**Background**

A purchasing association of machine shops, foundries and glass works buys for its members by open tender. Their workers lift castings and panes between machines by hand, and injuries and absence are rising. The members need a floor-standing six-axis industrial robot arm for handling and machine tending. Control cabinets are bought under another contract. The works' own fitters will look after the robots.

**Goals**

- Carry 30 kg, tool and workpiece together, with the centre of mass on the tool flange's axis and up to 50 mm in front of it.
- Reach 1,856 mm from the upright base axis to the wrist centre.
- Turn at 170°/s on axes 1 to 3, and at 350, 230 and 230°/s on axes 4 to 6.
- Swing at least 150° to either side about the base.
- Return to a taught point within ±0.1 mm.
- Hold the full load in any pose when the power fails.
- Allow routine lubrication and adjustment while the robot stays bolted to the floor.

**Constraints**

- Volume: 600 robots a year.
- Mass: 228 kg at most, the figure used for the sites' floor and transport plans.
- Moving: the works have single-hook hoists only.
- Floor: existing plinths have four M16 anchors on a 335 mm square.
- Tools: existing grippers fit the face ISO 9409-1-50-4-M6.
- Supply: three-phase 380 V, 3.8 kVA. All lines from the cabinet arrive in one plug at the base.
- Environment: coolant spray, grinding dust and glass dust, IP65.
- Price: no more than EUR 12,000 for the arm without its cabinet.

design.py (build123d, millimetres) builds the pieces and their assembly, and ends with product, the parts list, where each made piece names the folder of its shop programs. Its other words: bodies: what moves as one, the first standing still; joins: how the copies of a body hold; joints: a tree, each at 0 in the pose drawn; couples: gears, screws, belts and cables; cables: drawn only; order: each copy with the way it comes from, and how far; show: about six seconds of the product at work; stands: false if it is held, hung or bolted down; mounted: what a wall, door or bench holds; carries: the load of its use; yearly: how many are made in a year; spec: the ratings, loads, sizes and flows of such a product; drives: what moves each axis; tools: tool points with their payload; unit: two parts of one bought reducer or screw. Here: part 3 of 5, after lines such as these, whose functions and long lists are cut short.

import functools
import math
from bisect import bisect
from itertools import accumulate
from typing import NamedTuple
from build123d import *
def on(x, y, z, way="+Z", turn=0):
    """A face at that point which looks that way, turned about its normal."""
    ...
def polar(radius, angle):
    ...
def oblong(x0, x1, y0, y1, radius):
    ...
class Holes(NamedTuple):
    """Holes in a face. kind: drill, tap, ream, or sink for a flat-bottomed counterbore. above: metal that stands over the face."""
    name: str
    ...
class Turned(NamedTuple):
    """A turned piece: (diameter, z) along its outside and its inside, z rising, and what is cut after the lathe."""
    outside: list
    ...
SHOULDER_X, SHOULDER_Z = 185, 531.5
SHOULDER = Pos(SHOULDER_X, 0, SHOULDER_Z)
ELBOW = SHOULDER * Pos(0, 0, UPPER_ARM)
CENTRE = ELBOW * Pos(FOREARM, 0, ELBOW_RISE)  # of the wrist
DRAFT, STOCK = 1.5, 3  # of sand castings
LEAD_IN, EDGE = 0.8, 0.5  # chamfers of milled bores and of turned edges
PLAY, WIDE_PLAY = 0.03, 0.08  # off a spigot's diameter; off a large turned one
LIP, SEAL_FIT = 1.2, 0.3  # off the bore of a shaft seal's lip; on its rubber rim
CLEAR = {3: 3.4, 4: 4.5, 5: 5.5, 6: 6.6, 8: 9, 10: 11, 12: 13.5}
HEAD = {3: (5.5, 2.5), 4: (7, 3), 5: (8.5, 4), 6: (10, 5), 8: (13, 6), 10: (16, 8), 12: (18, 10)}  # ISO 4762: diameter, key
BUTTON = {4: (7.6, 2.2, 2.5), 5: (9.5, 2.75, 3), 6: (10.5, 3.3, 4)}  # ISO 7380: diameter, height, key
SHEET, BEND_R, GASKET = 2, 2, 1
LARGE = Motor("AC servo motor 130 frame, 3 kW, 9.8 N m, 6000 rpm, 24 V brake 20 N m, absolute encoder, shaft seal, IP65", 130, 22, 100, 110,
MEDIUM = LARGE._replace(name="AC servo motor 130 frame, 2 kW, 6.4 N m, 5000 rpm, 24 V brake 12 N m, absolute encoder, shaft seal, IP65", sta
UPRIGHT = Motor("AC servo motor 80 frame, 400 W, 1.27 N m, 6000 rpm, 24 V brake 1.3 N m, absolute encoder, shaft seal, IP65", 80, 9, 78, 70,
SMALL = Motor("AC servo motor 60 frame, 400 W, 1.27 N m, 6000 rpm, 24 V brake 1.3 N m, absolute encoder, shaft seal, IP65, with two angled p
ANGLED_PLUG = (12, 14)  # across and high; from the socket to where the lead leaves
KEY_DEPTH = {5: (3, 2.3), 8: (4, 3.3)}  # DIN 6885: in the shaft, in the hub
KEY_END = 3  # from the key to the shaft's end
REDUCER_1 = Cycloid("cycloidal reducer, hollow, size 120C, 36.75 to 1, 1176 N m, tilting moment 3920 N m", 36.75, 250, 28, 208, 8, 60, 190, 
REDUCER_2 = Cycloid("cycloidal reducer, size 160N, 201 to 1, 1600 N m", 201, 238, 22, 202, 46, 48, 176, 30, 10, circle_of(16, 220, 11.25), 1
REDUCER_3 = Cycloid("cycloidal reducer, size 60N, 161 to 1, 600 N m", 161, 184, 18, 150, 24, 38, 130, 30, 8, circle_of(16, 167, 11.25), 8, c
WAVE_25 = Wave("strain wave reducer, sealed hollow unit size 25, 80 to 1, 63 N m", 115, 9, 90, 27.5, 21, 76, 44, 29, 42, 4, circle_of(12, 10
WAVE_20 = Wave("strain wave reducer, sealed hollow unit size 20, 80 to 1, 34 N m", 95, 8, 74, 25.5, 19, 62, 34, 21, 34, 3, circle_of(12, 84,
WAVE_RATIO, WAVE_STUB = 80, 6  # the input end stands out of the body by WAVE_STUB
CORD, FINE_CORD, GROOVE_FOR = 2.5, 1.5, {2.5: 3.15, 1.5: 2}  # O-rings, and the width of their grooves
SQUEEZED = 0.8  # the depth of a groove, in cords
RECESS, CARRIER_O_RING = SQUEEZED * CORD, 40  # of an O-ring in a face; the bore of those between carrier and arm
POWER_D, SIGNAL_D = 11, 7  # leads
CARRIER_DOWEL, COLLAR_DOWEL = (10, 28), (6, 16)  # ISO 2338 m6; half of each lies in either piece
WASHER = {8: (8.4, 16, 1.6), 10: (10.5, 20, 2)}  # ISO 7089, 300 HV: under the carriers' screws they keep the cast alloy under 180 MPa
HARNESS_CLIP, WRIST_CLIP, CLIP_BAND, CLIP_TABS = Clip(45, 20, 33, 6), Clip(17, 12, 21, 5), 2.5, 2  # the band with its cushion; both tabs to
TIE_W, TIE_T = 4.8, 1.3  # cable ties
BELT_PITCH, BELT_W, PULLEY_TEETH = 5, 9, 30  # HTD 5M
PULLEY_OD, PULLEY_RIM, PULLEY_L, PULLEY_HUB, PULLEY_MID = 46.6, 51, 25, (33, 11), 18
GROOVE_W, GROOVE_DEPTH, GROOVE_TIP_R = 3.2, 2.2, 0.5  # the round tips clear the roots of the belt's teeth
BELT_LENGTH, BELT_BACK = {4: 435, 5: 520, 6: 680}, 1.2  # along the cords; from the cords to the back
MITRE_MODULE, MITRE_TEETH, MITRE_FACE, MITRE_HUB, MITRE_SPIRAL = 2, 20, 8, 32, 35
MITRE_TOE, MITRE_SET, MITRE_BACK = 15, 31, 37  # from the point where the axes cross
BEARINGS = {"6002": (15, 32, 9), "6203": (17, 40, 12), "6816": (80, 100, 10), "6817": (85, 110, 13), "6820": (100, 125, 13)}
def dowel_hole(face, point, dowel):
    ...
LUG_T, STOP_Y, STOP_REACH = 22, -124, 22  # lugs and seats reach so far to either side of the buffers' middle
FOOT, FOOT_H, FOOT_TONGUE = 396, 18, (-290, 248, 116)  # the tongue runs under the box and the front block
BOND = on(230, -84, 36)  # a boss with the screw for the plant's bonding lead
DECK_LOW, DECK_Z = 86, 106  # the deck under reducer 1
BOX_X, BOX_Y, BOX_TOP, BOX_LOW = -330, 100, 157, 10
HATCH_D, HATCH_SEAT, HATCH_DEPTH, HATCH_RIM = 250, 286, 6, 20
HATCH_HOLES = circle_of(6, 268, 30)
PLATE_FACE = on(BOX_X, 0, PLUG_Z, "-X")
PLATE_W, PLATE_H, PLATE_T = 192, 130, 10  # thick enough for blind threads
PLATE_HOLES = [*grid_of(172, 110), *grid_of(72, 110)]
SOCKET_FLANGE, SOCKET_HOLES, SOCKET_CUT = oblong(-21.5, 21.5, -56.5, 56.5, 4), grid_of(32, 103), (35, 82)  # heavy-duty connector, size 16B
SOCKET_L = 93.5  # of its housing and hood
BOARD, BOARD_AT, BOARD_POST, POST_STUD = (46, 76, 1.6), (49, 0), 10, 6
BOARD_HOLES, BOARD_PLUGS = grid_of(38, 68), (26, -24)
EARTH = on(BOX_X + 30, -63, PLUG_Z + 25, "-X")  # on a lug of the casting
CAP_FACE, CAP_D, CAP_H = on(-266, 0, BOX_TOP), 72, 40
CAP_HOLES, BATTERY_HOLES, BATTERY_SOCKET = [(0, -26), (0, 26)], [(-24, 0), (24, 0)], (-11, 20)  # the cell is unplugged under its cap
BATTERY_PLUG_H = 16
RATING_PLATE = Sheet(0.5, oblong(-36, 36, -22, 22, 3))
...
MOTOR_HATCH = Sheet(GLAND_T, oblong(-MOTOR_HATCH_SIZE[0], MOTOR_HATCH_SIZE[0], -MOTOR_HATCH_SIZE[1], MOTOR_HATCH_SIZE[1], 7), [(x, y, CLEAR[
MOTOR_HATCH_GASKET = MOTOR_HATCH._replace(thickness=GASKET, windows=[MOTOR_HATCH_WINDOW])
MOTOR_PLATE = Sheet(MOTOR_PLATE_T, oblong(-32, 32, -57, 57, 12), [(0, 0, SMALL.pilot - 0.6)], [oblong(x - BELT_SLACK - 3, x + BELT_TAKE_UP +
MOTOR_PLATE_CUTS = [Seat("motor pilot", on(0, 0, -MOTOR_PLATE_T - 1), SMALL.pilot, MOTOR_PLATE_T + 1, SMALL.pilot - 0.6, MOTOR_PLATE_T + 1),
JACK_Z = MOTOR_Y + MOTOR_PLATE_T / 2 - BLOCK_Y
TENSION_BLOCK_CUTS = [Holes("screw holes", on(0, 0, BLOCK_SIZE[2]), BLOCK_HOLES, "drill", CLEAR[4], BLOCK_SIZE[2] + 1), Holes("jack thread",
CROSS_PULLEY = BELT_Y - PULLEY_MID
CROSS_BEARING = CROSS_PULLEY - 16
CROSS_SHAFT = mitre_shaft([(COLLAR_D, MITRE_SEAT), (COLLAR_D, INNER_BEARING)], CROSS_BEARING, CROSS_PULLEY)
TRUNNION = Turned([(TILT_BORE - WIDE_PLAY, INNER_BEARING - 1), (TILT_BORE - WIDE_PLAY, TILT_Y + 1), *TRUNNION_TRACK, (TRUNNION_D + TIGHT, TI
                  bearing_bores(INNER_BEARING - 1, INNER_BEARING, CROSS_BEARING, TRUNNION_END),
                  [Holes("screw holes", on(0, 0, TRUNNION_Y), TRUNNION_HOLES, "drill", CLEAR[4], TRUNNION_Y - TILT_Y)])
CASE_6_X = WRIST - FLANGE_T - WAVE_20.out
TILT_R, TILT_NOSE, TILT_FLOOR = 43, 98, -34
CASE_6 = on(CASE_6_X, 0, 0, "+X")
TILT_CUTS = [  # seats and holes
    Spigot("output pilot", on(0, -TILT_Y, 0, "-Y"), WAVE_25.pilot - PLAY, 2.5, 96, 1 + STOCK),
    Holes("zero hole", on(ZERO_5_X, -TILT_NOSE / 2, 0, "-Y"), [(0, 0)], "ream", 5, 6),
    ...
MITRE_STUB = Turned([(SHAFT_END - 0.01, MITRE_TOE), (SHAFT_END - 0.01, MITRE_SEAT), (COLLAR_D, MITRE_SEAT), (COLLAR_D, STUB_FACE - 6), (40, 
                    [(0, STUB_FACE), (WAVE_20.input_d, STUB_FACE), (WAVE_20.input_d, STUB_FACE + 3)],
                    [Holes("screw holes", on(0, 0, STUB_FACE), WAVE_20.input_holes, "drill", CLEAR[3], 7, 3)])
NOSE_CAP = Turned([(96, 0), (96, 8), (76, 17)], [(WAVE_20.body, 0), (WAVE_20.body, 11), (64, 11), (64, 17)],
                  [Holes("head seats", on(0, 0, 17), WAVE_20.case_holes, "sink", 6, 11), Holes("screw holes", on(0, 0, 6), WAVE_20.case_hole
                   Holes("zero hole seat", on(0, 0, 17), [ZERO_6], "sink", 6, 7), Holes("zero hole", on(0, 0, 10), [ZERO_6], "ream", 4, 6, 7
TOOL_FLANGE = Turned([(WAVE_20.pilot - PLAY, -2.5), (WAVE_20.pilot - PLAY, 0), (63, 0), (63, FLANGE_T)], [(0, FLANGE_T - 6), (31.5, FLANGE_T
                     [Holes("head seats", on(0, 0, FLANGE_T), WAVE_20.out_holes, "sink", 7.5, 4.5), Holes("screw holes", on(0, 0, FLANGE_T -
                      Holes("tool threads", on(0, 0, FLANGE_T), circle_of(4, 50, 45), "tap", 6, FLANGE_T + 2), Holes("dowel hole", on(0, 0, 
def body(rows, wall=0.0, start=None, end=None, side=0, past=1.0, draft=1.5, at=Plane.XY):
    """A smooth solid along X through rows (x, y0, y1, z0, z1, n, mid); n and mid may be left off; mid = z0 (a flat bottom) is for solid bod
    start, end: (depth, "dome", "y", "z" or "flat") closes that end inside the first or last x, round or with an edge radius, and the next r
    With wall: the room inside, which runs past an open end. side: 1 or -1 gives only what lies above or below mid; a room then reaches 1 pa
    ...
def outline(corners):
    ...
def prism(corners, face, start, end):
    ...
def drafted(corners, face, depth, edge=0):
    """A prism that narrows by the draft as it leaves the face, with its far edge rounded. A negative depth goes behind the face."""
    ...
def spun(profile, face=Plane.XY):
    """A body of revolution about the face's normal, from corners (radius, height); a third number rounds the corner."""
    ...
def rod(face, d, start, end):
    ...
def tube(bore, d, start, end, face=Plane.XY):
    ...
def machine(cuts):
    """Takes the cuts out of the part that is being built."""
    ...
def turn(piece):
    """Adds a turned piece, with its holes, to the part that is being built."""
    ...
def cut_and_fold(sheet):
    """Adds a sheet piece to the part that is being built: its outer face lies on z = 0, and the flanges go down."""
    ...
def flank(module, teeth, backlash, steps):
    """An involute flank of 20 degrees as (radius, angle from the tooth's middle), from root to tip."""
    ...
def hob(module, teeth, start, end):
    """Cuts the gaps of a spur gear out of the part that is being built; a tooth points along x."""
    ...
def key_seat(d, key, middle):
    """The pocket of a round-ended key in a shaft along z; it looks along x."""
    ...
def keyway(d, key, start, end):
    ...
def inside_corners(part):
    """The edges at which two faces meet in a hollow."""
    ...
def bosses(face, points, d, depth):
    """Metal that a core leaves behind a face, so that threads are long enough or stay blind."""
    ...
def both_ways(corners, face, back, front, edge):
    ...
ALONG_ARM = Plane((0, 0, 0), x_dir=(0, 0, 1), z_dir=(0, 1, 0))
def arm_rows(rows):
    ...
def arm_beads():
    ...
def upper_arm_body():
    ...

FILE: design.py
@functools.cache
def upper_arm_rooms():
    rows = [(ARM_HOLLOW[0], -107, 77, ARM_ROWS[3][3]), *ARM_ROWS[4:7], (ARM_HOLLOW[1], -100, 64, -170)]
    with BuildPart() as room:
        add(body(arm_rows([(z, rear, front, outer + ARM_OUTER_WALL - ARM_WALL) for z, rear, front, outer in rows]), ARM_WALL, past=0, at=ALONG_ARM))
        add(arm_beads(), mode=Mode.SUBTRACT)
        with BuildSketch(on(0, -140, 0, "-Y")):
            with Locations(*ARM_WINDOWS):
                SlotOverall(ARM_WINDOW_L, ARM_WINDOW_W, rotation=90)
        extrude(amount=75)
        add(bosses(on(0, ARM_INNER, 0, "+Y"), [(x, -z) for x, z in ARM_HOLES], 20, ARM_BOSS), mode=Mode.SUBTRACT)
    return [room.part]


def make_upper_arm():
    with BuildPart() as arm:
        add(upper_arm_body())
        add(upper_arm_rooms(), mode=Mode.SUBTRACT)
        machine(ARM_CUTS)
    return arm.part


@functools.cache
def elbow_body():
    parting = on(0, NEAR_Y, 0, "-Y")
    with BuildPart() as elbow:
        add(drafted(ELBOW_SIDE, parting, NEAR_Y - MOTOR_3_Y + 3, 4))
        add(drafted(HEAD_SIDE, parting, NEAR_Y - HEAD_Y, 8))
        fillet([edge for edge in inside_corners(elbow.part) if edge.center().X < 2 * HEAD_BACK], 6)
        add(drafted(ELBOW_PAD, parting, NEAR_Y - ELBOW_PAD_Y + STOCK))
        add(drafted(STOP_BLOCK, parting, NEAR_Y - STOP_Y + STOP_REACH - 1))
        add(both_ways(STOP_LEDGE, parting, -44, NEAR_Y - STOP_Y + STOP_REACH - 1, 0))
        add([drafted(pad, parting, -148) for pad in (*REAR_PADS, TOP_PAD)])
        add(drafted(EAR, parting, -12))
        add(drafted(oblong(-49, 49, -56, 56, 8), HATCH_4_FACE.offset(-20), 20 + STOCK))
        add(spun([(0, -6), (90, -6), (88, STOCK), (0, STOCK)], MOTOR_3))
        add(spun([(0, 0), (104, 0), (103, STOCK), (0, STOCK)], parting))
    return elbow.part

@functools.cache
def elbow_rooms():
    side, inner, wall = on(0, 0, 0, "-Y"), CASE_3_Y + REDUCER_3.back + 2, ELBOW_FRONT - FRONT_WALL
    with BuildPart() as room:
        add(prism(GREASE_ROOM, side, 16 - MOTOR_3_Y, -inner))
        add(prism(MITRE_WALLS, side, -MOTOR_3_Y, -NEAR_Y), mode=Mode.SUBTRACT)
        add(prism(MITRE_ROOM, Plane.YZ, *MITRE_ENDS))
        add(bosses(MOTOR_3, flange_holes(MEDIUM), 20, 23) + bosses(MOTOR_4, flange_holes(UPRIGHT), 16, 20), mode=Mode.SUBTRACT)
        add(spun([(0, 70), (93, 70), (93, STOCK), (REDUCER_3.body / 2 - 3, STOCK), (REDUCER_3.body / 2 - 3, -REDUCER_3.back - 4), (0, -REDUCER_3.back - 4)], CASE_3))
        add(rod(MOTOR_3, 102, -20, 40))
        add(rod(MOTOR_4, UPRIGHT.pilot - 6, -20, 40))
        add(rod(MITRE_4, CARTRIDGE_D - 6, 70, CARTRIDGE_SEAT + 10))
        add(prism(oblong(HEAD_BACK + 12, wall, PLATFORM + 6, HEAD_TOP - 11, 10), side, ELBOW_WALL - HEAD_Y, -ELBOW_PAD_Y - PAD_WALL))
        add(prism(oblong(MOTOR_4_X + CARTRIDGE_SEAT + STOCK, wall, LAYSHAFT_Z - 40, PLATFORM + 20, 5), side, -48, 84))
        add(prism(oblong(wall + 12, 193, PLATFORM + 32, HEAD_TOP - 28, 8), side, 106, 180))
        add(prism(GLAND_WINDOW, GLAND_FACE, -PAD_WALL - 5, 34))
        add(prism(GLAND_WINDOW, HATCH_4_FACE, -20, 34))
        add(rod(NOSE_FACE, WAVE_25.body - 6, -30, 45))
        add(rod(PORT, PORT_D - 6, -30, 45))
        add([rod(IDLER_FOOT, IDLER_BOSS, -STOCK, 5), *[rod(Plane(GUARD_SEAT.location * Pos(y, z)), 16, -10, 0) for y, z in GUARD_HOLES]], mode=Mode.SUBTRACT)
        add(bosses(EYE, [(0, 0)], *EYE_BOSS), mode=Mode.SUBTRACT)
    return room.part.solids()


def make_elbow_housing():
    with BuildPart() as elbow:
        add(elbow_body())
        add(elbow_rooms(), mode=Mode.SUBTRACT)
        machine(ELBOW_CUTS)
    return elbow.part


ALONG_FOREARM = on(0, 0, 0, "+X")


@functools.cache
def forearm_body():
    parting, r = on(0, 0, 0, "-Y"), FOREARM_D / 2
    (x, _, z), (long, wide) = MOTOR_HATCH_FACE.origin, MOTOR_HATCH_SIZE
    with BuildPart() as forearm:
        add(spun([(0, COLLAR_BACK - STOCK - 9), (COLLAR_OD / 2, COLLAR_BACK - STOCK - 9), (COLLAR_OD / 2, COLLAR_FRONT + STOCK), (r, COLLAR_FRONT + COLLAR_RELIEF, 5), (r, -372, 100), (r + 16, -290), (0, -290)], ALONG_FOREARM))
        add(both_ways(fork_side(FORK_R + 2.5), parting, -FORK_Y - STOCK, FORK_Y + STOCK, 0))
        fillet(inside_corners(forearm.part), 12)
        add(both_ways(FORK_PAD, parting, -FORK_GAP, FORK_GAP, 0))
        add(both_ways(oblong(x - long - 3, x + long + 3, z - STOCK - 1.5, z + 18, 4), parting, -wide - 2, wide + 2, 0))  # rim of the motor hatch
    return forearm.part


@functools.cache
def forearm_rooms():
    bore, inner = FOREARM_D / 2 - FOREARM_WALL - 0.5, FORK_R - FORK_RIM
    with BuildPart() as room:
        add(spun([(0, COLLAR_BACK - 40), (COLLAR_OD / 2 + 3, COLLAR_BACK - 40), (COLLAR_OD / 2 + 3, COLLAR_BACK - STOCK), (bore, COLLAR_BACK - STOCK), (bore, -372), (bore + 13, -303), (0, -303)], ALONG_FOREARM))
        rear = fork_side(inner + 4)
        add(prism([rear[0], (FORK_WEB - 8, -inner - 4, 6), (FORK_WEB - 8, inner + 4, 6), rear[3]], on(0, 0, 0, "-Y"), -FORK_GAP - 1, FORK_GAP + 1))  # room of the motors
        add(prism(MOTOR_HATCH_WINDOW, MOTOR_HATCH_FACE, -22, 25))
        add(prism(oblong(-8, 20, -9, 9, 4), FOREARM_CLIP, -12, 0), mode=Mode.SUBTRACT)  # lug of the cable clip
        for motor, way in ((MOTOR_5, "-Y"), (MOTOR_6, "+Y")):
            with BuildPart(mode=Mode.PRIVATE) as pocket:
                add(prism(fork_side(inner), on(0, 0, 0, way), BELT_FLOOR, FORK_Y + 30))
                add(prism(oblong(-29, 29, -70, 70, 0), motor, -20, STOCK), mode=Mode.SUBTRACT)
                add(prism(oblong(BLOCK_X - 7, BLOCK_X + 7, -17, 17, 4), motor, -20, BLOCK_Y - MOTOR_Y + STOCK), mode=Mode.SUBTRACT)
                if way == "+Y":
                    add(rod(on(0, 0, 0, way), 2 * inner + 4, 0, TILT_BOSS), mode=Mode.SUBTRACT)
            add(pocket.part)
            add(prism([(x, y if way == "-Y" else -y, r) for x, y, r in MOTOR_WINDOW], motor, -30, 10))
        with BuildPart(mode=Mode.PRIVATE) as gap:
            add(prism(oblong(FORK_WEB, 130, -FORK_GAP, FORK_GAP, 6), Plane.XY, -100, 100))
            add([spun([(0, face), (62, face), (71, FORK_GAP + 1), (0, FORK_GAP + 1)], on(0, 0, 0, way)) for way, face in CHEEK_BOSSES.items()], mode=Mode.SUBTRACT)
        add(gap.part)
        add(rod(on(0, 0, 0, "-Y"), WAVE_25.body - 6, 0, 80))
        add(rod(on(0, 0, 0, "+Y"), TILT_CORE, 0, 80))
    return [room.part]


def make_forearm():
    with BuildPart() as forearm:
        add(forearm_body())
        add(forearm_rooms(), mode=Mode.SUBTRACT)
        machine(FOREARM_CUTS)
        add(tube(COLLAR_NECK, COLLAR_OD + 10, COLLAR_FRONT, COLLAR_FRONT + COLLAR_RELIEF, ALONG_FOREARM), mode=Mode.SUBTRACT)
    return forearm.part


@functools.cache
def belt_cover_body():
    with BuildPart() as cover:
        add(drafted(fork_side(FORK_R), on(0, 0, -STOCK), COVER_T + STOCK, 1.5))
        add(drafted(fork_side(FORK_R - 12), on(0, 0, COVER_T - 1), COVER_H - COVER_T + 1, 8))
        fillet(inside_corners(cover.part), 2)
    return cover.part


def belt_cover_rooms():
    return [drafted(fork_side(FORK_R - 16.5), on(0, 0, -20), COVER_H - 4 + 20, 5)]


def make_belt_cover():
    with BuildPart() as cover:
        add(belt_cover_body())
        add(belt_cover_rooms(), mode=Mode.SUBTRACT)
        machine(BELT_COVER_CUTS)
    return cover.part


@functools.cache
def tilt_housing_body():
    side = TILT_Y + 1 + STOCK
    with BuildPart() as housing:
        add(spun([(0, -side), (TILT_R - 1.5, -side), (TILT_R, 0), (TILT_R - 1.5, side), (0, side)], on(0, 0, 0, "+Y")))
        add(spun([(0, 0), (TILT_R - 5, 0), (TILT_R - 0.5, 62, 12), (TILT_NOSE / 2, 76, 12), (TILT_NOSE / 2, CASE_6_X + 12), (0, CASE_6_X + 12)], ALONG_FOREARM))
        fillet(inside_corners(housing.part), 4)
    return housing.part


@functools.cache
def tilt_housing_rooms():
    with BuildPart() as room:
        add(rod(on(0, 0, 0, "+Y"), TILT_BORE - 6, TILT_FLOOR + STOCK, 75))
        add(spun([(0, 0), (28, 0), (31, 50), (WAVE_20.body / 2 - 4, 60), (WAVE_20.body / 2 - 4, CASE_6_X + STOCK), (TILT_NOSE / 2 + 3, CASE_6_X + STOCK), (TILT_NOSE / 2 + 3, CASE_6_X + 35), (0, CASE_6_X + 35)], ALONG_FOREARM))
    return [room.part]


def make_tilt_housing():
    with BuildPart() as housing:
        add(tilt_housing_body())
        add(tilt_housing_rooms(), mode=Mode.SUBTRACT)
        machine(TILT_CUTS)
    return housing.part


# ---------------------------------------------------------------- Turned pieces


def make_centre_wheel():
    with BuildPart() as wheel:
        turn(CENTRE_WHEEL)
        hob(MODULE, WHEEL_TEETH, 0, WHEEL_W)
    return wheel.part


def make_pinion():
    with BuildPart() as pinion:
        turn(PINION)
        hob(MODULE, PINION_TEETH, 0, PINION_W)
        add(keyway(LARGE.shaft, LARGE.key, 0, PINION_L), mode=Mode.SUBTRACT)
    return pinion.part


def keyed_shaft(shaft, waist, pulley):
    d, start, end = waist
    with BuildPart() as part:
        turn(shaft)
        add(tube(d, COLLAR_D, start, end), mode=Mode.SUBTRACT)
        add([key_seat(SHAFT_END, SMALL.key, middle) for middle in (MITRE_KEY, pulley + PULLEY_KEY)], mode=Mode.SUBTRACT)
    return part.part


def make_layshaft():
    return keyed_shaft(LAYSHAFT, relief(LAY_INNER, LAY_BEARING), LAY_PULLEY)


def make_cross_shaft():
    return keyed_shaft(CROSS_SHAFT, relief(INNER_BEARING, CROSS_BEARING), CROSS_PULLEY)


def make_mitre_stub():
    with BuildPart() as stub:
        turn(MITRE_STUB)
        add(key_seat(SHAFT_END, SMALL.key, MITRE_KEY), mode=Mode.SUBTRACT)
    return stub.part


def make_idler_stud():
    with BuildPart() as stud:
        turn(IDLER_STUD)
        add([tube(d, 2 * IDLER_D, IDLER_END, z, on(IDLER_THROW, 0, 0)) for d, z in IDLER_PINS], mode=Mode.SUBTRACT)
    return stud.part


def make_idler_key():
    with BuildPart() as key:
        turn(IDLER_KEY)
    return key.part


def belt_grooves(start, end):
    """Cuts HTD 5M grooves out of the part that is being built."""
    with BuildSketch(Plane.XY.offset(start)) as teeth:
        Circle(PULLEY_OD / 2)
        with PolarLocations(PULLEY_OD / 2 - GROOVE_DEPTH + GROOVE_W / 2, PULLEY_TEETH):
            Circle(GROOVE_W / 2, mode=Mode.SUBTRACT)
        fillet(teeth.vertices(), GROOVE_TIP_R)
    add(rod(Plane.XY, PULLEY_OD + GROOVE_W, start, end) - extrude(teeth.sketch, end - start, mode=Mode.PRIVATE), mode=Mode.SUBTRACT)


def make_reducer_pulley():
    with BuildPart() as pulley:
        turn(WAVE_PULLEY)
        belt_grooves(1, WAVE_PULLEY_L)
    return pulley.part


def make_battery_cap():
    with BuildPart() as cap:
        turn(BATTERY_CAP)
    return cap.part


def make_cable_tube():
    with BuildPart() as liner:
        turn(CABLE_TUBE)
    return liner.part


def make_port_cap():
    with BuildPart() as cap:
        turn(PORT_CAP)
    return cap.part


def make_nose():
    with BuildPart() as nose:
        turn(NOSE)
    return nose.part


def make_cartridge():
    with BuildPart() as cartridge:
        turn(CARTRIDGE)
    return cartridge.part


def make_forearm_hub():
    with BuildPart() as hub:
        turn(FOREARM_HUB)
    return hub.part


def make_cable_sleeve():
    with BuildPart() as sleeve:
        turn(CABLE_SLEEVE)
    return sleeve.part


def make_trunnion():
    with BuildPart() as trunnion:
        turn(TRUNNION)
    return trunnion.part


def make_nose_cap():
    with BuildPart() as cap:
        turn(NOSE_CAP)
    return cap.part


def make_tool_flange():
    with BuildPart() as flange:
        turn(TOOL_FLANGE)
    return flange.part


def make_tension_block():
    with BuildPart() as block:
        Box(*BLOCK_SIZE, align=(Align.CENTER, Align.CENTER, Align.MIN))
        machine(TENSION_BLOCK_CUTS)
    return block.part


# ---------------------------------------------------------------- Sheet pieces and the board


def make_bottom_cover():
    with BuildPart() as cover:
        cut_and_fold(BOTTOM_COVER)
    return cover.part


def make_hatch_gasket():
    with BuildPart() as gasket:
        cut_and_fold(HATCH_GASKET)
    return gasket.part


def make_connector_plate():
    with BuildPart() as plate:
        cut_and_fold(CONNECTOR_PLATE)
        machine(CONNECTOR_PLATE_CUTS)
    return plate.part


def make_connector_gasket():
    with BuildPart() as gasket:
        cut_and_fold(CONNECTOR_GASKET)
    return gasket.part


def make_rating_plate():
    with BuildPart() as plate:
        cut_and_fold(RATING_PLATE)
    return plate.part


def make_side_cover():
    with BuildPart() as cover:
        cut_and_fold(SIDE_COVER)
    return cover.part


def make_hood():
    with BuildPart() as hood:
        cut_and_fold(HOOD)
    return hood.part


def make_arm_cover():
    with BuildPart() as cover:
        cut_and_fold(ARM_COVER)
    return cover.part


def make_elbow_cover():
    with BuildPart() as cover:
        cut_and_fold(ELBOW_COVER)
    return cover.part


def make_gland_plate():
    with BuildPart() as plate:
        cut_and_fold(GLAND_PLATE)
    return plate.part


def make_belt_hatch():
    with BuildPart() as hatch:
        cut_and_fold(BELT_HATCH)
    return hatch.part


def make_gland_gasket():
    with BuildPart() as gasket:
        cut_and_fold(GLAND_GASKET)
    return gasket.part


def make_belt_gasket():
    with BuildPart() as gasket:
        cut_and_fold(BELT_GASKET)
    return gasket.part


def make_motor_hatch():
    with BuildPart() as hatch:
        cut_and_fold(MOTOR_HATCH)
    return hatch.part


def make_motor_hatch_gasket():
    with BuildPart() as gasket:
        cut_and_fold(MOTOR_HATCH_GASKET)
    return gasket.part


def make_belt_guard():
    with BuildPart() as guard:
        cut_and_fold(BELT_GUARD)
    return guard.part


def make_stop_bar():
    with BuildPart() as bar:
        cut_and_fold(STOP_BAR)
        machine(STOP_BAR_CUTS)
    return bar.part


def make_stop_cover():
    with BuildPart() as cover:
        cut_and_fold(STOP_COVER)
    return cover.part


def make_motor_plate():
    with BuildPart() as plate:
        cut_and_fold(MOTOR_PLATE)
        machine(MOTOR_PLATE_CUTS)
    return plate.part


def make_battery_board():
    with BuildPart() as board:
        with BuildSketch():
            Rectangle(*BOARD[:2])
            with Locations(*BOARD_HOLES):
                Circle(1.6, mode=Mode.SUBTRACT)
        extrude(amount=BOARD[2])
    return board.part


# ---------------------------------------------------------------- Bought pieces


def hexagon(flats, face, start, end):
    return prism([(*polar(flats / math.sqrt(3), 60 * k), 0) for k in range(6)], face, start, end)


@functools.cache
def make_screw(standard, d, length):
    """ISO 4762 cap screw, ISO 7380 button head screw or ISO 4026 set screw."""
    r, tip = d / 2, min(0.12 * d, 0.6)
    if standard == "ISO4762":
        across, key = HEAD[d]
        head, top = [(r, 0), (across / 2, 0), (across / 2, 0.9 * d), (across / 2 - 0.1 * d, d), (0, d)], d
    elif standard == "ISO7380":
        across, top, key = BUTTON[d]
        head = [(r, 0), (across / 2, 0), (across / 2, 0.15 * top), (0.45 * across, 0.4 * top), (0.2 * across, top), (0, top)]
    else:
        head, top, key = [(r, 0), (0, 0)], 0, d / 2
    with BuildPart() as screw:
        add(spun([(0, -length), (r - tip, -length), (r, tip - length), *head]))
        add(hexagon(key, Plane.XY, top - 0.55 * (top or d), top), mode=Mode.SUBTRACT)
    return screw.part


def make_lock_nut():
    with BuildPart() as nut:
        add(hexagon(7, Plane.XY, 0, 3.2))
        Hole(2)
    return nut.part

@functools.cache
def make_key(key):
    """DIN 6885 A, as it lies in a shaft along z whose surface is at x = 0."""
    width, height, length = key
    with BuildPart() as bar:
        add(prism(oblong(-width / 2, width / 2, -length / 2, length / 2, width / 2), on(0, 0, 0, "+X"), -KEY_DEPTH[width][0], height - KEY_DEPTH[width][0]))
    return bar.part


@functools.cache
def make_ring(bore, d, height):
    with BuildPart() as ring:
        add(tube(bore, d, 0, height))
    return ring.part


def make_circlip():
    with BuildPart() as clip:
        add(tube(CLIP_GROOVE[0], 18.6, 0, 1))
        with Locations((9, 0, 0)):
            Box(6, 2, 4, mode=Mode.SUBTRACT)
    return clip.part


def make_snap_ring():
    bore, d, thickness = SNAP_RING
    with BuildPart() as ring:
        add(tube(bore, d, 0, thickness))
        with Locations((d / 2, 0, 0)):
            Box(d / 4, 14, 4 * thickness, mode=Mode.SUBTRACT)
    return ring.part


@functools.cache
def make_cable_clip(clip):
    """The origin is under its screw, and the bundle runs along y."""
    r = clip.d / 2 + CLIP_BAND
    with BuildPart() as band:
        with BuildSketch(Plane.XZ):
            with Locations((-clip.reach, 0)):
                Rectangle(clip.reach + clip.screw + 2, CLIP_TABS, align=Align.MIN)
            with Locations((-clip.reach, r)):
                Circle(r)
                Circle(clip.d / 2, mode=Mode.SUBTRACT)
        extrude(amount=clip.width / 2, both=True)
        Hole(CLEAR[clip.screw] / 2)
    return band.part


def make_cable_tie(deep, high):
    """Closed round a bundle behind the belt guard, whose front is z = 0."""
    back = -SHEET - deep
    with BuildPart() as tie:
        with BuildSketch(Plane.YZ):
            add(outline(oblong(-high / 2 - TIE_T, high / 2 + TIE_T, back - TIE_T, TIE_T, TIE_T + 0.5)))
            add(outline(oblong(-high / 2, high / 2, back, 0, 0.5)), mode=Mode.SUBTRACT)
        extrude(amount=TIE_W / 2, both=True)
        with Locations((0, 0, back - 3)):
            Box(TIE_W + 3, 7, 5)
    return tie.part


@functools.cache
def make_bearing(size, ring):
    """A thin-section bearing, which has a floating ring, shows its row of balls; it is drawn as one with the inner ring"""
    bore, d, width = BEARINGS[size]
    split, race, ball = bore + 0.32 * (d - bore), (bore + d) / 4, 0.12 * (d - bore)
    with BuildPart() as bearing:
        turn(Turned([(split, 0), (split, width)], [(bore, 0), (bore, width)]) if ring == "inner" else Turned([(d, 0), (d, width)], [(split + 0.4, 0), (split + 0.4, width)]))
        if size.startswith("68"):
            with Locations((0, 0, width / 2)):
                Torus(race, ball) if ring == "inner" else Torus(race, ball + 0.2, mode=Mode.SUBTRACT)
    return bearing.part


def make_lip_seal(shaft, d, width):
    r, h = (shaft - LIP) / 2, (d + SEAL_FIT - shaft + LIP) / 2
    with BuildPart() as seal:
        add(spun([(r + a * h, b * width) for a, b in ((0.25, 0), (1, 0), (1, 1), (0.75, 1), (0.72, 0.28), (0.4, 0.28), (0.4, 0.9), (0.2, 0.95), (0, 0.72), (0.22, 0.28))]))
    return seal.part


def make_harness_seal():
    """z = 0 is the underside of its collar."""
    r = HARNESS_SEAL_D / 2 + 1.2
    with BuildPart() as seal:
        add(spun([(0, -HARNESS_SEAL_L), (r - 2, -HARNESS_SEAL_L), (r, 3 - HARNESS_SEAL_L), (r, 0), (r + 2.3, 0), (r + 2.3, 3), (0, 3)]))
        add([rod(on(x, y, 0), d, -HARNESS_SEAL_L, 3) for x, y, d in HARNESS], mode=Mode.SUBTRACT)
    return seal.part


def make_twin_grommet():
    with BuildPart() as grommet:
        add(rod(Plane.XY, TWIN_D + GROMMET_FIT, 0, GROMMET_L))
        add([rod(on(x, 0, 0), d, 0, GROMMET_L) for x, d in zip(TWIN_LEADS, (POWER_D, SIGNAL_D))], mode=Mode.SUBTRACT)
    return grommet.part


@functools.cache
def make_buffer(buffer):
    r, stud = buffer.d / 2, buffer.screw / 2
    with BuildPart() as pad:
        add(spun([(0, -buffer.stud), (stud, -buffer.stud), (stud, 0), (r, 0), (r, buffer.height, 2), (0, buffer.height)]))
    return pad.part


@functools.cache
def make_dowel(d, length):
    with BuildPart() as pin:
        add(rod(Plane.XY, d, 0, length))
        chamfer(pin.edges().filter_by(GeomType.CIRCLE), d / 10)
    return pin.part


def make_o_ring(bore, cord=CORD):
    with BuildPart() as ring:
        Torus((bore + cord) / 2, cord / 2)
    return ring.part


def motor_section(motor, across, start, end):
    """A length of a motor's square body, with its corners cleared for the screws."""
    near = motor.circle / 2 / math.sqrt(2) - HEAD[motor.screw][0] / 2 - 1
    with BuildPart(mode=Mode.PRIVATE) as piece:
        add(prism(oblong(-across / 2, across / 2, -across / 2, across / 2, 0.14 * across), Plane.XY, start, end))
        add([prism(oblong(near, near + 40, near, near + 40, motor.screw), on(0, 0, 0, "+Z", 90 * k), start, end) for k in range(4)], mode=Mode.SUBTRACT)
    return piece.part


def plug_ends(motor):
    """Where the power lead and the encoder lead leave a motor's plugs."""
    return [(motor.tail / 2 + motor.plug[1], 0, -motor.stator - motor.brake / 2), (0.45 * motor.tail + motor.plug[1] / 2, 0, -motor.stator - motor.brake - motor.encoder / 2)]


@functools.cache
def make_motor_stator(motor):
    half = motor.frame / 2
    with BuildPart() as stator:
        add(prism(oblong(-half, half, -half, half, motor.corner), Plane.XY, -motor.flange, 0))
        add(motor_section(motor, motor.frame - 1, -motor.stator, -motor.flange))
        add(spun([(0, 0), ((motor.pilot - PLAY) / 2, 0), ((motor.pilot - PLAY) / 2, motor.pilot_h - EDGE), (motor.pilot / 2 - EDGE, motor.pilot_h), (0, motor.pilot_h)]))
        add(rod(Plane.XY, half + 1, 8 - motor.stator, -motor.flange - 6), mode=Mode.SUBTRACT)
        add(rod(Plane.XY, motor.shaft + motor.step + 0.1, -motor.stator, motor.pilot_h), mode=Mode.SUBTRACT)
        if motor.o_ring:
            bore, cord = motor.o_ring
            add(tube(bore + cord - GROOVE_FOR[cord], bore + cord + GROOVE_FOR[cord], -SQUEEZED * cord, 0), mode=Mode.SUBTRACT)
        machine([Holes("screw holes", Plane.XY, flange_holes(motor), "sink", CLEAR[motor.screw], motor.flange)])
    return stator.part


@functools.cache
def make_motor_rotor(motor):
    journal, drum, back, shoulder = (motor.shaft + motor.step) / 2, motor.frame / 4, -motor.stator - motor.brake, motor.pilot_h + motor.proud
    with BuildPart() as rotor:
        add(spun([(0, back - 8), (4, back - 8), (4, back + 1), (journal, back + 1), (journal, 8.2 - motor.stator), (drum, 8.2 - motor.stator), (drum, -motor.flange - 6.2), (journal, -motor.flange - 6.2), (journal, shoulder),
                  (motor.shaft / 2 - 0.005, shoulder), (motor.shaft / 2 - 0.005, motor.shaft_l - EDGE), (motor.shaft / 2 - EDGE, motor.shaft_l), (0, motor.shaft_l)]))
        add(key_seat(motor.shaft, motor.key, motor.shaft_l - KEY_END - motor.key[2] / 2), mode=Mode.SUBTRACT)
        if motor.frame == LARGE.frame:
            add(rod(Plane.XY, 8, motor.shaft_l - 19, motor.shaft_l), mode=Mode.SUBTRACT)
    return rotor.part


def round_plug(end, d, length):
    return spun([(0, -length - 2), (d / 2, -length - 2), (d / 2, -0.4 * length), (0.38 * d, -0.3 * length), (0.38 * d, 0), (0, 0)], on(*end, "+X"))


@functools.cache
def make_motor_brake(motor):
    back = -motor.stator - motor.brake
    with BuildPart() as brake:
        add(motor_section(motor, motor.tail, back, -motor.stator))
        add(round_plug(plug_ends(motor)[0], *motor.plug))
        add(rod(Plane.XY, motor.shaft + motor.step + 0.1, back, -motor.stator), mode=Mode.SUBTRACT)
        add(tube(0.45 * motor.tail, 0.75 * motor.tail, back + 0.6 * motor.brake, -motor.stator), mode=Mode.SUBTRACT)
    return brake.part


@functools.cache
def make_motor_encoder(motor):
    top = -motor.stator - motor.brake
    with BuildPart() as encoder:
        add(spun([(0, top - motor.encoder), (0.45 * motor.tail - 3, top - motor.encoder), (0.45 * motor.tail, top - motor.encoder + 3), (0.45 * motor.tail, top), (0, top)]))
        add(round_plug(plug_ends(motor)[1], 0.55 * motor.plug[0] + 3, motor.plug[1] / 2))
        add(rod(Plane.XY, 8.1, top - 9, top), mode=Mode.SUBTRACT)
        add(tube(36, 0.8 * motor.tail, top - motor.encoder + 4, top), mode=Mode.SUBTRACT)
    return encoder.part


def make_angled_plug():
    """It stands on a small motor's socket, and its lead leaves along x."""
    across, nose = ANGLED_PLUG
    with BuildPart() as plug:
        add(prism(oblong(-across / 2, nose - 4, -across / 2, across / 2, 3), Plane.XY, 0, across))
        add(rod(on(0, 0, across / 2, "+X"), across - 2, 0, nose))
    return plug.part


def make_cycloid_case(reducer):
    # the pins, discs and cranks inside are the maker's
    r, inner, top, root = (reducer.body - PLAY) / 2, reducer.carrier / 2 + 4, reducer.out - 6, reducer.body / 2 - RECESS
    with BuildPart() as case:
        add(spun([(inner, -reducer.back), (r - EDGE, -reducer.back), (r, EDGE - reducer.back), (r, -6), (root, -6), (root, -2.6), (r, -2.6), (r, 0), (reducer.flange_d / 2, 0), (reducer.flange_d / 2, reducer.flange),
                  (r, reducer.flange), (r, top), (inner, top)]))
        machine([Holes("screw holes", on(0, 0, reducer.flange), reducer.case_holes, "sink", CLEAR[reducer.screw], reducer.flange)])
    return case.part


def make_cycloid_carrier(reducer):
    r, waist, back = (reducer.carrier - PLAY) / 2, reducer.carrier / 2 - 10, 2 - reducer.back
    bore = [(TUBE_D / 2 + 1, reducer.out), (TUBE_D / 2 + 1, 21), (reducer.bore / 2, 21)] if reducer is REDUCER_1 else [(reducer.bore / 2, reducer.out)]
    with BuildPart() as carrier:
        add(spun([(reducer.bore / 2, back), (waist, back), (waist, reducer.out - 24), (r, reducer.out - 24), (r, reducer.out - EDGE), (r - EDGE, reducer.out), *bore]))
        machine([Holes("threads", on(0, 0, reducer.out), reducer.out_holes, "sink", reducer.out_screw, 21),
                 dowel_hole(on(0, 0, reducer.out), reducer.dowel, CARRIER_DOWEL)._replace(kind="sink")])
    return carrier.part


def make_cycloid_bearing(reducer):
    """One of the two angular contact bearings between case and carrier."""
    return make_ring(reducer.carrier - 19.9, reducer.carrier + 8, 12)


def make_centre_gear():
    """Reducer 1's hollow input, which the centre wheel is screwed to."""
    top = CASE_1_Z - WHEEL_Z
    with BuildPart() as gear:
        add(spun([(32, top - 4), (36 - PLAY / 2, top - 4), (36 - PLAY / 2, top), (60, top), (60, top + 13), (38, top + 13), (38, 20), (32, 20)]))
        machine([Holes("threads", on(0, 0, top, "-Z"), WHEEL_HOLES, "sink", 6, 13)])
    return gear.part


def make_input_gear(reach):
    """The pinion of a solid reducer; z = 0 is the motor's face."""
    with BuildPart() as gear:
        add(spun([(LARGE.shaft / 2, 8), (20, 8), (20, 52), (13.5, 60), (13.5, reach + 6), (7, reach + 6), (7, LARGE.shaft_l + 10), (4.5, LARGE.shaft_l + 10), (4.5, LARGE.shaft_l), (LARGE.shaft / 2, LARGE.shaft_l)]))
        add(keyway(LARGE.shaft, LARGE.key, 8, LARGE.shaft_l), mode=Mode.SUBTRACT)
        hob(1.5, 16, reach - 14, reach + 6)
    return gear.part


def make_wave_housing(wave):
    # with the circular spline
    r, top, hole = (wave.body - PLAY) / 2, wave.out - 2, wave.bore / 2 + 3.45
    with BuildPart() as housing:
        add(spun([(hole, -wave.back), (r - EDGE, -wave.back), (r, EDGE - wave.back), (r, 0), ((wave.flange_d - PLAY) / 2, 0), ((wave.flange_d - PLAY) / 2, wave.flange), (r, wave.flange), (r, top - EDGE), (r - EDGE, top),
                  (wave.out_d / 2 + 0.45, top), (wave.out_d / 2 + 0.45, 2), (hole, 2)]))
        machine([Holes("screw holes", on(0, 0, wave.flange), wave.case_holes, "sink", CLEAR[wave.screw], wave.flange)])
    return housing.part


def make_wave_output(wave):
    r, hole = (wave.out_d - PLAY) / 2, wave.bore / 2 + 3.45
    with BuildPart() as output:
        add(spun([(hole, 2.3), (r, 2.3), (r, wave.out - 0.3), (r - 0.3, wave.out), (wave.pilot / 2, wave.out), (wave.pilot / 2, wave.out - 3), (hole, wave.out - 3)]))
        machine([Holes("threads", on(0, 0, wave.out), wave.out_holes, "sink", 4, 10)])
    return output.part


def make_wave_input(wave):
    end, r, collar = -wave.back - WAVE_STUB, wave.bore / 2, (wave.input_d - PLAY) / 2
    with BuildPart() as shaft:
        add(spun([(r, end), (collar, end), (collar, -wave.back - 0.4), (r + 3, -wave.back - 0.4), (r + 3, wave.out - 4), (r, wave.out - 4)]))
        machine([Holes("threads", on(0, 0, end, "-Z"), wave.input_holes, "sink", 3, 5)])
    return shaft.part


def make_mitre_gear(hand):
    """hand: 1 for a right-hand spiral, -1 for a left. z = 0 is the apex of its cone; the middle of a tooth and the keyway point along x, the set screw along y."""
    pitch = MITRE_MODULE * MITRE_TEETH / 2
    cone, slant = pitch * math.sqrt(2), Vector(1, 0, 1).normalized()
    tip = (pitch + MITRE_MODULE / math.sqrt(2), pitch - MITRE_MODULE / math.sqrt(2))
    toe = [v * (cone - MITRE_FACE) / cone for v in tip]
    side = [(r / math.sqrt(2), 2 * pitch - r / math.sqrt(2), 180 / MITRE_TEETH - math.degrees(angle) * math.sqrt(2)) for r, angle in flank(MITRE_MODULE, MITRE_TEETH * math.sqrt(2), BACKLASH, 3)]
    rim = [Vector(*polar(r, way * angle), z) for way in (1, -1) for r, z, angle in side[::way]]
    twist = lambda far: hand * math.degrees(math.sqrt(2) * math.tan(math.radians(MITRE_SPIRAL)) * math.log(far / (cone - MITRE_FACE / 2)))
    gap = Solid.make_loft([Rot(0, 0, twist(far)) * Wire.make_polygon([p * (far / p.dot(slant)) for p in rim]) for far in (cone - MITRE_FACE - 2 + k * (MITRE_FACE + 4) / 4 for k in range(5))])
    with BuildPart() as gear:
        add(spun([(SHAFT_END / 2, MITRE_TOE + 1), (sum(toe) - MITRE_TOE - 1, MITRE_TOE + 1), tuple(toe), tip, (MITRE_HUB / 2, 2 * pitch - MITRE_HUB / 2), (MITRE_HUB / 2, MITRE_BACK), (SHAFT_END / 2, MITRE_BACK)]))
        add([Rot(0, 0, 360 * (k + 0.5) / MITRE_TEETH) * gap for k in range(MITRE_TEETH)], mode=Mode.SUBTRACT)
        add([keyway(SHAFT_END, SMALL.key, 0, MITRE_BACK), rod(on(0, 0, MITRE_SET, "+Y"), 5, 0, MITRE_HUB)], mode=Mode.SUBTRACT)
    return gear.part


def make_shaft_pulley():
    hub, hub_l = PULLEY_HUB
    low, high = hub_l + 1.5, PULLEY_L - 1.5
    with BuildPart() as pulley:
        add(spun([(SHAFT_END / 2, 0), (hub / 2, 0), (hub / 2, hub_l), (PULLEY_RIM / 2, hub_l), (PULLEY_RIM / 2, low), (PULLEY_OD / 2, low), (PULLEY_OD / 2, high), (PULLEY_RIM / 2, high), (PULLEY_RIM / 2, PULLEY_L), (SHAFT_END / 2, PULLEY_L)]))
        belt_grooves(low, high)
        add([keyway(SHAFT_END, SMALL.key, 0, PULLEY_L), rod(on(0, 0, hub_l / 2, "+Y"), 5, 0, hub)], mode=Mode.SUBTRACT)
    return pulley.part


def belt_legs(centres, idler=None):
    """The way of a belt round equal pulleys at x = centres and x = 0, and over an idler on its back. Each leg: the wheel that it leaves, its heading, its straight length, the next wheel."""
    pitch = PULLEY_TEETH * BELT_PITCH / (2 * math.pi)
    wheels = [(centres, 0, pitch), (0, 0, pitch), *([(*idler, -IDLER_D / 2 - BELT_BACK)] if idler else [])]
    pairs = list(zip(wheels, wheels[1:] + wheels[:1]))
    headings = [math.atan2(b[1] - a[1], b[0] - a[0]) + math.asin((b[2] - a[2]) / math.dist(a[:2], b[:2])) for a, b in pairs]
    return [(a, heading, math.sqrt(math.dist(a[:2], b[:2]) ** 2 - (b[2] - a[2]) ** 2), b, abs(b[2]) * ((heading - following) * math.copysign(1, b[2]) % (2 * math.pi)))
            for (a, b), heading, following in zip(pairs, headings, headings[1:] + headings[:1])]


def make_belt(centres, idler=None):
    """HTD 5M, as it lies on its wheels."""
    legs = belt_legs(centres, idler)
    ends = [0, *accumulate(length for _, _, run, _, wrap in legs for length in (run, wrap))]

    def point(s, out):
        k = min(bisect(ends, s), len(ends) - 1) - 1
        left, heading, _, ahead, _ = legs[k // 2]
        (x, y, r), run, heading = (ahead, 0, heading - (s - ends[k]) / ahead[2]) if k % 2 else (left, s - ends[k], heading)
        return x + run * math.cos(heading) - (r + out) * math.sin(heading), y + run * math.sin(heading) + (r + out) * math.cos(heading)

    tooth = [(-1.5, -0.52), (-0.8, -2.4), (0.8, -2.4), (1.5, -0.52)]
    with BuildPart() as belt:
        with BuildSketch():
            with BuildLine():
                for k, (start, end) in enumerate(zip(ends, ends[1:])):
                    first, middle, last = (point(s, BELT_BACK) for s in (start, (start + end) / 2, end))
                    ThreePointArc(first, middle, last) if k % 2 else Line(first, last)
            make_face()
            Polygon(*[point((k + 0.5) * BELT_PITCH + along, out) for k in range(round(ends[-1] / BELT_PITCH)) for along, out in tooth][::-1], align=None, mode=Mode.SUBTRACT)
        extrude(amount=BELT_W / 2, both=True, dir=(0, 0, 1))
    return belt.part


def make_plug(d, collar, height, length, key):
    with BuildPart() as plug:
        add(spun([(0, -length), (d / 2, -length), (d / 2, 0), (collar / 2, 0), (collar / 2, height - EDGE), (collar / 2 - EDGE, height), (0, height)]))
        add(hexagon(key, Plane.XY, height - 5, height), mode=Mode.SUBTRACT)
    return plug.part


def make_eye_bolt():
    shank, collar, height = EYE_SCREW / 2, EYE_COLLAR[0] / 2, EYE_COLLAR[1]
    with BuildPart() as bolt:
        add(spun([(0, -EYE_SHANK), (shank - 1, -EYE_SHANK), (shank, 1 - EYE_SHANK), (shank, 0), (collar, 0), (collar, height - 2), (collar - 2, height), (0, height)]))
        with Locations(on(0, 0, EYE_RISE, "-Y")):
            Torus((EYE_BORE + EYE_WIRE) / 2, EYE_WIRE / 2)
    return bolt.part


def make_conduit_clamp():
    with BuildPart() as clamp:
        add(prism(oblong(-CLAMP_W / 2, CLAMP_W / 2, -CLAMP_L / 2, CLAMP_L / 2, 3), Plane.XY, 0, CLAMP_H))
        add(rod(on(0, 0, CLAMP_H / 2, "+Y"), CONDUIT_D + 0.2, -CLAMP_L, CLAMP_L), mode=Mode.SUBTRACT)
        machine([Holes("head seats", on(0, 0, CLAMP_H), clamp_holes(), "sink", 9, 6), Holes("screw holes", on(0, 0, CLAMP_H), clamp_holes(), "sink", CLEAR[5], CLAMP_H)])
    return clamp.part


def make_socket_gasket():
    with BuildPart() as gasket:
        add(prism(SOCKET_FLANGE, Plane.XY, 0, GASKET))
        add(prism(CONNECTOR_PLATE.windows[0], Plane.XY, 0, GASKET), mode=Mode.SUBTRACT)
        machine([Holes("screw holes", on(0, 0, GASKET), SOCKET_HOLES, "sink", CLEAR[4], GASKET)])
    return gasket.part


def make_main_socket():
    with BuildPart() as socket:
        add(prism(SOCKET_FLANGE, Plane.XY, GASKET, 4))
        add(prism(oblong(-21.5, 21.5, -SOCKET_L / 2, SOCKET_L / 2, 5), Plane.XY, 4, 28))
        add(prism(oblong(1 - SOCKET_CUT[0] / 2, SOCKET_CUT[0] / 2 - 1, 1 - SOCKET_CUT[1] / 2, SOCKET_CUT[1] / 2 - 1, 2), Plane.XY, -PLATE_T - 11, GASKET))
        for x in (-23.5, 21.5):  # the locking lever
            add(prism([(-30, 12, 4), (30, 12, 4), (30, 42, 4), (20, 42, 4), (16, 22, 3), (-16, 22, 3), (-20, 42, 4), (-30, 42, 4)], Plane.YZ, x, x + 2))
        machine([Holes("screw holes", on(0, 0, 4), SOCKET_HOLES, "sink", CLEAR[4], 4)])
    return socket.part


def make_main_plug():
    with BuildPart() as plug:
        loft([Plane.XY.offset(z) * outline(oblong(-w, w, -h, h, 6)) for z, w, h in ((28, 21.4, SOCKET_L / 2), (46, 21.4, SOCKET_L / 2), (96, 20, 33))], ruled=True)
        add(hexagon(40, Plane.XY, 96, 103))
        add(spun([(0, 103), (19, 103), (19, 114), (13, 122), (0, 122)]))
    return plug.part


def make_battery():
    with BuildPart() as battery:
        add(prism(oblong(-29, 29, -6, 6, 3), Plane.XY, 0, 2))
        add(prism(oblong(-19, 19, -12, 12, 5), Plane.XY, 0, 28))
        machine([Holes("screw holes", on(0, 0, 2), BATTERY_HOLES, "sink", CLEAR[4], 2)])
    return battery.part


def make_battery_socket():
    with BuildPart() as socket:
        add([rod(Plane.XY, 10, -7, 6), hexagon(12, Plane.XY, 0, 3)])
    return socket.part


def make_battery_plug():
    with BuildPart() as plug:
        add(spun([(0, 6), (5, 6), (5, BATTERY_PLUG_H - 4), (3.5, BATTERY_PLUG_H), (0, BATTERY_PLUG_H)]))
    return plug.part


def make_board_post():
    with BuildPart() as post:
        add([hexagon(5.5, Plane.XY, 0, BOARD_POST), rod(Plane.XY, 3, -POST_STUD, 0)])
        add(rod(Plane.XY, 3, BOARD_POST - 6, BOARD_POST), mode=Mode.SUBTRACT)
    return post.part


def make_earth_lug():
    with BuildPart() as lug:
        add(prism(oblong(-4.5, 4.5, -18, 4.5, 4.4), Plane.XY, 0, 1))
        add(prism(oblong(-2.5, 2.5, -18, -9, 1), Plane.XY, 1, 5))
        Hole(2.65)
    return lug.part


def make_signal_box():
    along, across, height = SIGNAL_BOX
    with BuildPart() as box:
        add(prism(oblong(-across / 2, across / 2, -along / 2, along / 2, 5), Plane.XY, 0, height))
        add([tube(9, 12, along / 2 - 1, along / 2 + 3, on(x, 0, height / 2, "+Y")) for x in (-12, 12)])
        machine([Holes("head seats", on(0, 0, height), SIGNAL_HOLES, "sink", 8, 8), Holes("screw holes", on(0, 0, height), SIGNAL_HOLES, "sink", CLEAR[4], height)])
    return box.part


# ---------------------------------------------------------------- Where the pieces sit

OVER = Rot(180, 0, 0)
AT_PLATE = PLATE_FACE.offset(GASKET + PLATE_T).location
AT_BOARD_POSTS = AT_PLATE * Pos(*BOARD_AT, -PLATE_T) * OVER
AT_EARTH = EARTH.location * Rot(0, 0, 180)
AT_HATCH = on(0, 0, HATCH_DEPTH - GASKET - SHEET, "-Z").location
AT_RATING = Pos(RATING_AT[0], -BOX_Y, FOOT_H) * Rot(90 - DRAFT, 0, 0) * Pos(0, RATING_AT[1] - FOOT_H, RATING_PLATE.thickness)
AT_WHEEL = Pos(0, 0, WHEEL_Z) * Rot(0, 0, 180 / WHEEL_TEETH)
AT_PINION = Pos(MOTOR_1_X, 0, PINION_Z)
AT_END_WASHER = AT_PINION * Pos(0, 0, PINION_POCKET[1]) * OVER
AT_SIDE_COVER = on(0, PAD_Y - CLAMP_H - SHEET, 0, "-Y").location
AT_ARM_COVER = SHOULDER * AT_SIDE_COVER
AT_ELBOW_COVER = ELBOW * on(0, ELBOW_PAD_Y - CLAMP_H - SHEET, 0, "-Y").location
AT_HOOD = Pos(0, 0, TURRET_DECK + HOOD_H + SHEET)
AT_REDUCER = {1: on(0, 0, CASE_1_Z, "-Z").location, 2: CASE_2.location, 3: ELBOW * CASE_3.location, 4: ELBOW * NOSE_FACE.location, 5: CENTRE * on(0, -CASE_5_Y, 0, "+Y").location, 6: CENTRE * CASE_6.location}
AT_MOTOR = {1: MOTOR_1.location * OVER, 2: on(SHOULDER_X, MOTOR_2_Y, SHOULDER_Z, "-Y", -90).location, 3: ELBOW * MOTOR_3.location * OVER, 4: ELBOW * MOTOR_4.location * OVER,
            5: CENTRE * MOTOR_5.location * Rot(0, 0, -90), 6: CENTRE * MOTOR_6.location * Rot(0, 0, 90)}
MOTORS = {1: MEDIUM, 2: LARGE, 3: MEDIUM, 4: UPRIGHT, 5: SMALL, 6: SMALL}
CYCLOIDS = {1: REDUCER_1, 2: REDUCER_2, 3: REDUCER_3}
HALF_TOOTH = Rot(0, 0, 180 / MITRE_TEETH)
AT_ROTOR = {**AT_MOTOR, 4: AT_MOTOR[4] * HALF_TOOTH, 5: CENTRE * MOTOR_5.location, 6: CENTRE * MOTOR_6.location}
AT_LAYSHAFT, AT_CROSS_SHAFT, AT_STUB = ELBOW * MITRE_4.location, CENTRE * on(0, 0, 0, "+Y").location, CENTRE * ALONG_FOREARM.location * HALF_TOOTH
AT_INPUT = {4: AT_REDUCER[4] * Rot(0, 0, 90), 5: AT_REDUCER[5], 6: AT_REDUCER[6] * HALF_TOOTH}
AT_WAVE_PULLEY = {k: AT_INPUT[k] * Pos(0, 0, -WAVE_25.back - WAVE_STUB) * OVER for k in (4, 5)}
AT_MITRES = [AT_ROTOR[4] * Pos(0, 0, PLATFORM - LAYSHAFT_Z) * OVER, AT_LAYSHAFT, AT_CROSS_SHAFT, AT_STUB]
AT_PULLEYS = [AT_LAYSHAFT * Pos(0, 0, LAY_PULLEY), AT_ROTOR[5] * Pos(0, 0, CROSS_PULLEY - MOTOR_Y), AT_ROTOR[6] * Pos(0, 0, CROSS_PULLEY - MOTOR_Y), AT_CROSS_SHAFT * Pos(0, 0, CROSS_PULLEY)]
AT_SMALL_KEYS = [*[at * Pos(SHAFT_END / 2, 0, MITRE_KEY) for at in AT_MITRES], *[at * Pos(SHAFT_END / 2, 0, PULLEY_KEY - (k in (1, 2))) for k, at in enumerate(AT_PULLEYS)]]
AT_SHAFT_BEARINGS = [at * Pos(0, 0, z) for at, seats in ((AT_LAYSHAFT, (LAY_INNER, LAY_BEARING)), (AT_CROSS_SHAFT, (INNER_BEARING, CROSS_BEARING))) for z in seats]
AT_IDLER = ELBOW * IDLER_FOOT.location * Rot(0, 0, IDLER_TURN)
AT_ROLLER = AT_IDLER * Pos(IDLER_THROW, 0, IDLER_SEAT) * OVER
AT_BELT_4 = AT_PULLEYS[0] * Pos(0, 0, PULLEY_MID)
ROLLER_ON_BELT = tuple((AT_BELT_4.inverse() * AT_ROLLER).position)[:2]
AT_GLAND, AT_BELT_HATCH = (ELBOW * face.offset(GASKET + GLAND_T).location for face in (GLAND_FACE, HATCH_4_FACE))
AT_CARRIERS = [at * on(0, CARRIER_Y, 0, "+Y").location for at in (SHOULDER, ELBOW)]
AT_HUB = AT_REDUCER[4] * Pos(0, 0, WAVE_25.out)
AT_SIGNAL_BOX = AT_REDUCER[4] * on(0, -SIGNAL_SEAT, SIGNAL_AT, "-Y").location
AT_BELT_MOTORS = [CENTRE * MOTOR_5.location, CENTRE * MOTOR_6.location]
AT_BLOCKS = [at * Pos(BLOCK_X, 0, BLOCK_Y - MOTOR_Y) for at in AT_BELT_MOTORS]
AT_JACKS = [at * on(BLOCK_SIZE[0] / 2, 0, JACK_Z, "+X").location for at in AT_BLOCKS]
AT_BELT_COVERS = [CENTRE * on(0, side * (FORK_Y + GASKET), 0, way).location for side, way in ((-1, "-Y"), (1, "+Y"))]
AT_CLAMPS = [TURRET_CLAMP.location, *[SHOULDER * on(x, PAD_Y, z, "-Y", lean).location for x, z, lean in ARM_CLAMPS], ELBOW * ELBOW_CLAMP.location]
AT_THIN_BUFFERS = [seat.location for seat in STOPS_1]
AT_STOP_COVER, AT_GUARD, AT_MOTOR_HATCH = WINDOW_FACE.offset(SHEET).location, ELBOW * GUARD_FACE.location, CENTRE * MOTOR_HATCH_FACE.offset(GASKET + GLAND_T).location
AT_HARNESS_CLIPS, AT_WRIST_CLIP = [BASE_CLIP.location, TURRET_CLIP.location], CENTRE * FOREARM_CLIP.offset(CLIP_TABS).location
AT_ANGLED_PLUGS = {(k, n): on(*(AT_MOTOR[k] * Pos(*plug_ends(SMALL)[n])).position, "-Z", turned).location for (k, n), turned in PLUG_TURNS.items()}

AT_THICK_BUFFERS, AT_FLAT_BUFFER = [*[seat.location for seat in STOPS_2], ELBOW * STOPS_3[0].location], ELBOW * STOPS_3[1].location
AT_CARRIER_DOWELS = [AT_REDUCER[k] * Pos(*unit.dowel, unit.out - CARRIER_DOWEL[1] / 2) for k, unit in CYCLOIDS.items()]
AT_BATTERY_SOCKET = CAP_FACE.location * Pos(*BATTERY_SOCKET)
AT_DISHES = [SHOULDER * on(0, SHOULDER_DISH[1], 0, "-Y").location, ELBOW * on(0, ELBOW_DISH[1], 0, "-Y").location]
AT_FLANGE = AT_REDUCER[6] * Pos(0, 0, WAVE_20.out)


def spread(at, points, z=0):
    return [at * Pos(x, y, z) for x, y in points]


AT_GREASE_PLUGS = [GREASE_OUT.location, GREASE_IN.location, DRAIN.location, *spread(MOTOR_2.location, GREASE_2), *AT_DISHES, *spread(ELBOW * MOTOR_3.location, GREASE_3), ELBOW * OIL_FILL.location, ELBOW * OIL_LEVEL.location]
AT_GLAND_GROMMETS = spread(AT_GLAND, [GLAND_TWIN, *GLAND_SINGLES], -(GROMMET_L + GLAND_T) / 2)
AT_POWER_GROMMETS = [on(LEADS_2[0], 179, LEADS_2[1], "+Y").location, ELBOW * on(LEADS_3[0], HEAD_Y - 8, LEADS_3[1], "+Y").location, AT_GLAND_GROMMETS[0]]
AT_SIGNAL_GROMMETS = [ELBOW * on(TOOL_LEAD[0], HEAD_Y - 8, TOOL_LEAD[1], "+Y").location, *[ELBOW * on(HEAD_BACK + 11, 0, z, "-X").location for z in LEADS_4], *AT_GLAND_GROMMETS[1:]]
CAP, BUTTON_HEAD, SET = "ISO4762", "ISO7380", "ISO4026"
# name: standard, thread, length, body, places. Cap screws are class 12.9, and every screw goes in with a medium thread locker that also seals.
SCREWS = {
    "Bonding screw": (CAP, 8, 12, "base", [BOND.location]),
    "Carrier 1 screw": (CAP, 12, 35, "base", spread(AT_REDUCER[1], REDUCER_1.out_holes, CASE_1_Z - DECK_LOW)),
    "Tube screw": (CAP, 5, 14, "base", spread(on(0, 0, DECK_LOW, "-Z").location, TUBE_HOLES, TUBE_FLANGE)),
    "Hatch screw": (BUTTON_HEAD, 5, 10, "base", spread(AT_HATCH, HATCH_HOLES)),
    "Plate screw": (CAP, 5, 20, "base", spread(AT_PLATE, PLATE_HOLES)),
    "Socket screw": (CAP, 4, 10, "base", spread(AT_PLATE, SOCKET_HOLES, 4)),
    "Earth screw": (CAP, 5, 12, "base", [AT_EARTH * Pos(0, 0, 1)]),
    "Board screw": (CAP, 3, 6, "base", spread(AT_BOARD_POSTS, BOARD_HOLES, BOARD_POST + BOARD[2])),
    "Battery screw": (CAP, 4, 8, "base", spread(CAP_FACE.location, BATTERY_HOLES, 2)),
    "Cap screw": (CAP, 4, 50, "base", spread(CAP_FACE.location, CAP_HOLES, GASKET + CAP_H + 1)),
    "Stop bar screw": (CAP, 6, 35, "base", [BAR_SEAT.location * Pos(0, -BAR_SCREW_Z, BAR_T)]),
    "Stop cover screw": (BUTTON_HEAD, 5, 10, "base", spread(AT_STOP_COVER, WINDOW_HOLES)),
    "Harness clip screw": (CAP, HARNESS_CLIP.screw, 12, ["base", "turret"], [at * Pos(0, 0, CLIP_TABS) for at in AT_HARNESS_CLIPS]),
    "Guard screw": (BUTTON_HEAD, 5, 45, "elbow", spread(AT_GUARD, GUARD_HOLES)),
    "Wrist clip screw": (CAP, WRIST_CLIP.screw, 12, "forearm", [AT_WRIST_CLIP]),
    "Motor hatch screw": (BUTTON_HEAD, 4, 10, "forearm", spread(AT_MOTOR_HATCH, MOTOR_HATCH_HOLES)),
    "Wheel screw": (CAP, 6, 20, "centre gear", spread(AT_WHEEL, WHEEL_HOLES, WHEEL_W - 7)),
    "Pinion screw": (CAP, 8, 45, "rotor 1", [AT_END_WASHER * Pos(0, 0, END_WASHER[2])]),
    **{f"Case {k} screw": (CAP, unit.screw, length, owner, spread(AT_REDUCER[k], unit.case_holes, unit.flange))
       for k, unit, length, owner in ((1, REDUCER_1, 45, "turret"), (2, REDUCER_2, 40, "turret"), (3, REDUCER_3, 35, "elbow"), (4, WAVE_25, 20, "elbow"))},
    **{f"Motor {k} screw": (CAP, MOTORS[k].screw, length, owner, spread(AT_MOTOR[k] * OVER, flange_holes(MOTORS[k]), MOTORS[k].flange))
       for k, length, owner in ((1, 25, "turret"), (2, 25, "turret"), (3, 25, "elbow"), (4, 20, "elbow"), (5, 12, "forearm"), (6, 12, "forearm"))},
    "Input gear screw": (CAP, 8, 25, ["rotor 2", "rotor 3"], [AT_MOTOR[k] * Pos(0, 0, LARGE.shaft_l + 10) for k in (2, 3)]),
    "Carrier 2 screw": (CAP, 10, 45, "upper arm", spread(AT_DISHES[0], REDUCER_2.out_holes, WASHER[10][2])),
    "Carrier 3 screw": (CAP, 8, 40, "upper arm", spread(AT_DISHES[1], REDUCER_3.out_holes, WASHER[8][2])),
    "Side cover screw": (BUTTON_HEAD, 5, 55, "turret", spread(AT_SIDE_COVER, SIDE_POSTS)),
    "Hood screw": (CAP, 5, 70, "turret", spread(AT_HOOD, HOOD_POSTS)),
    "Lip screw": (CAP, 6, 8, "turret", spread(Pos(0, 0, LIP_SEAT), LIP_SCREWS)),
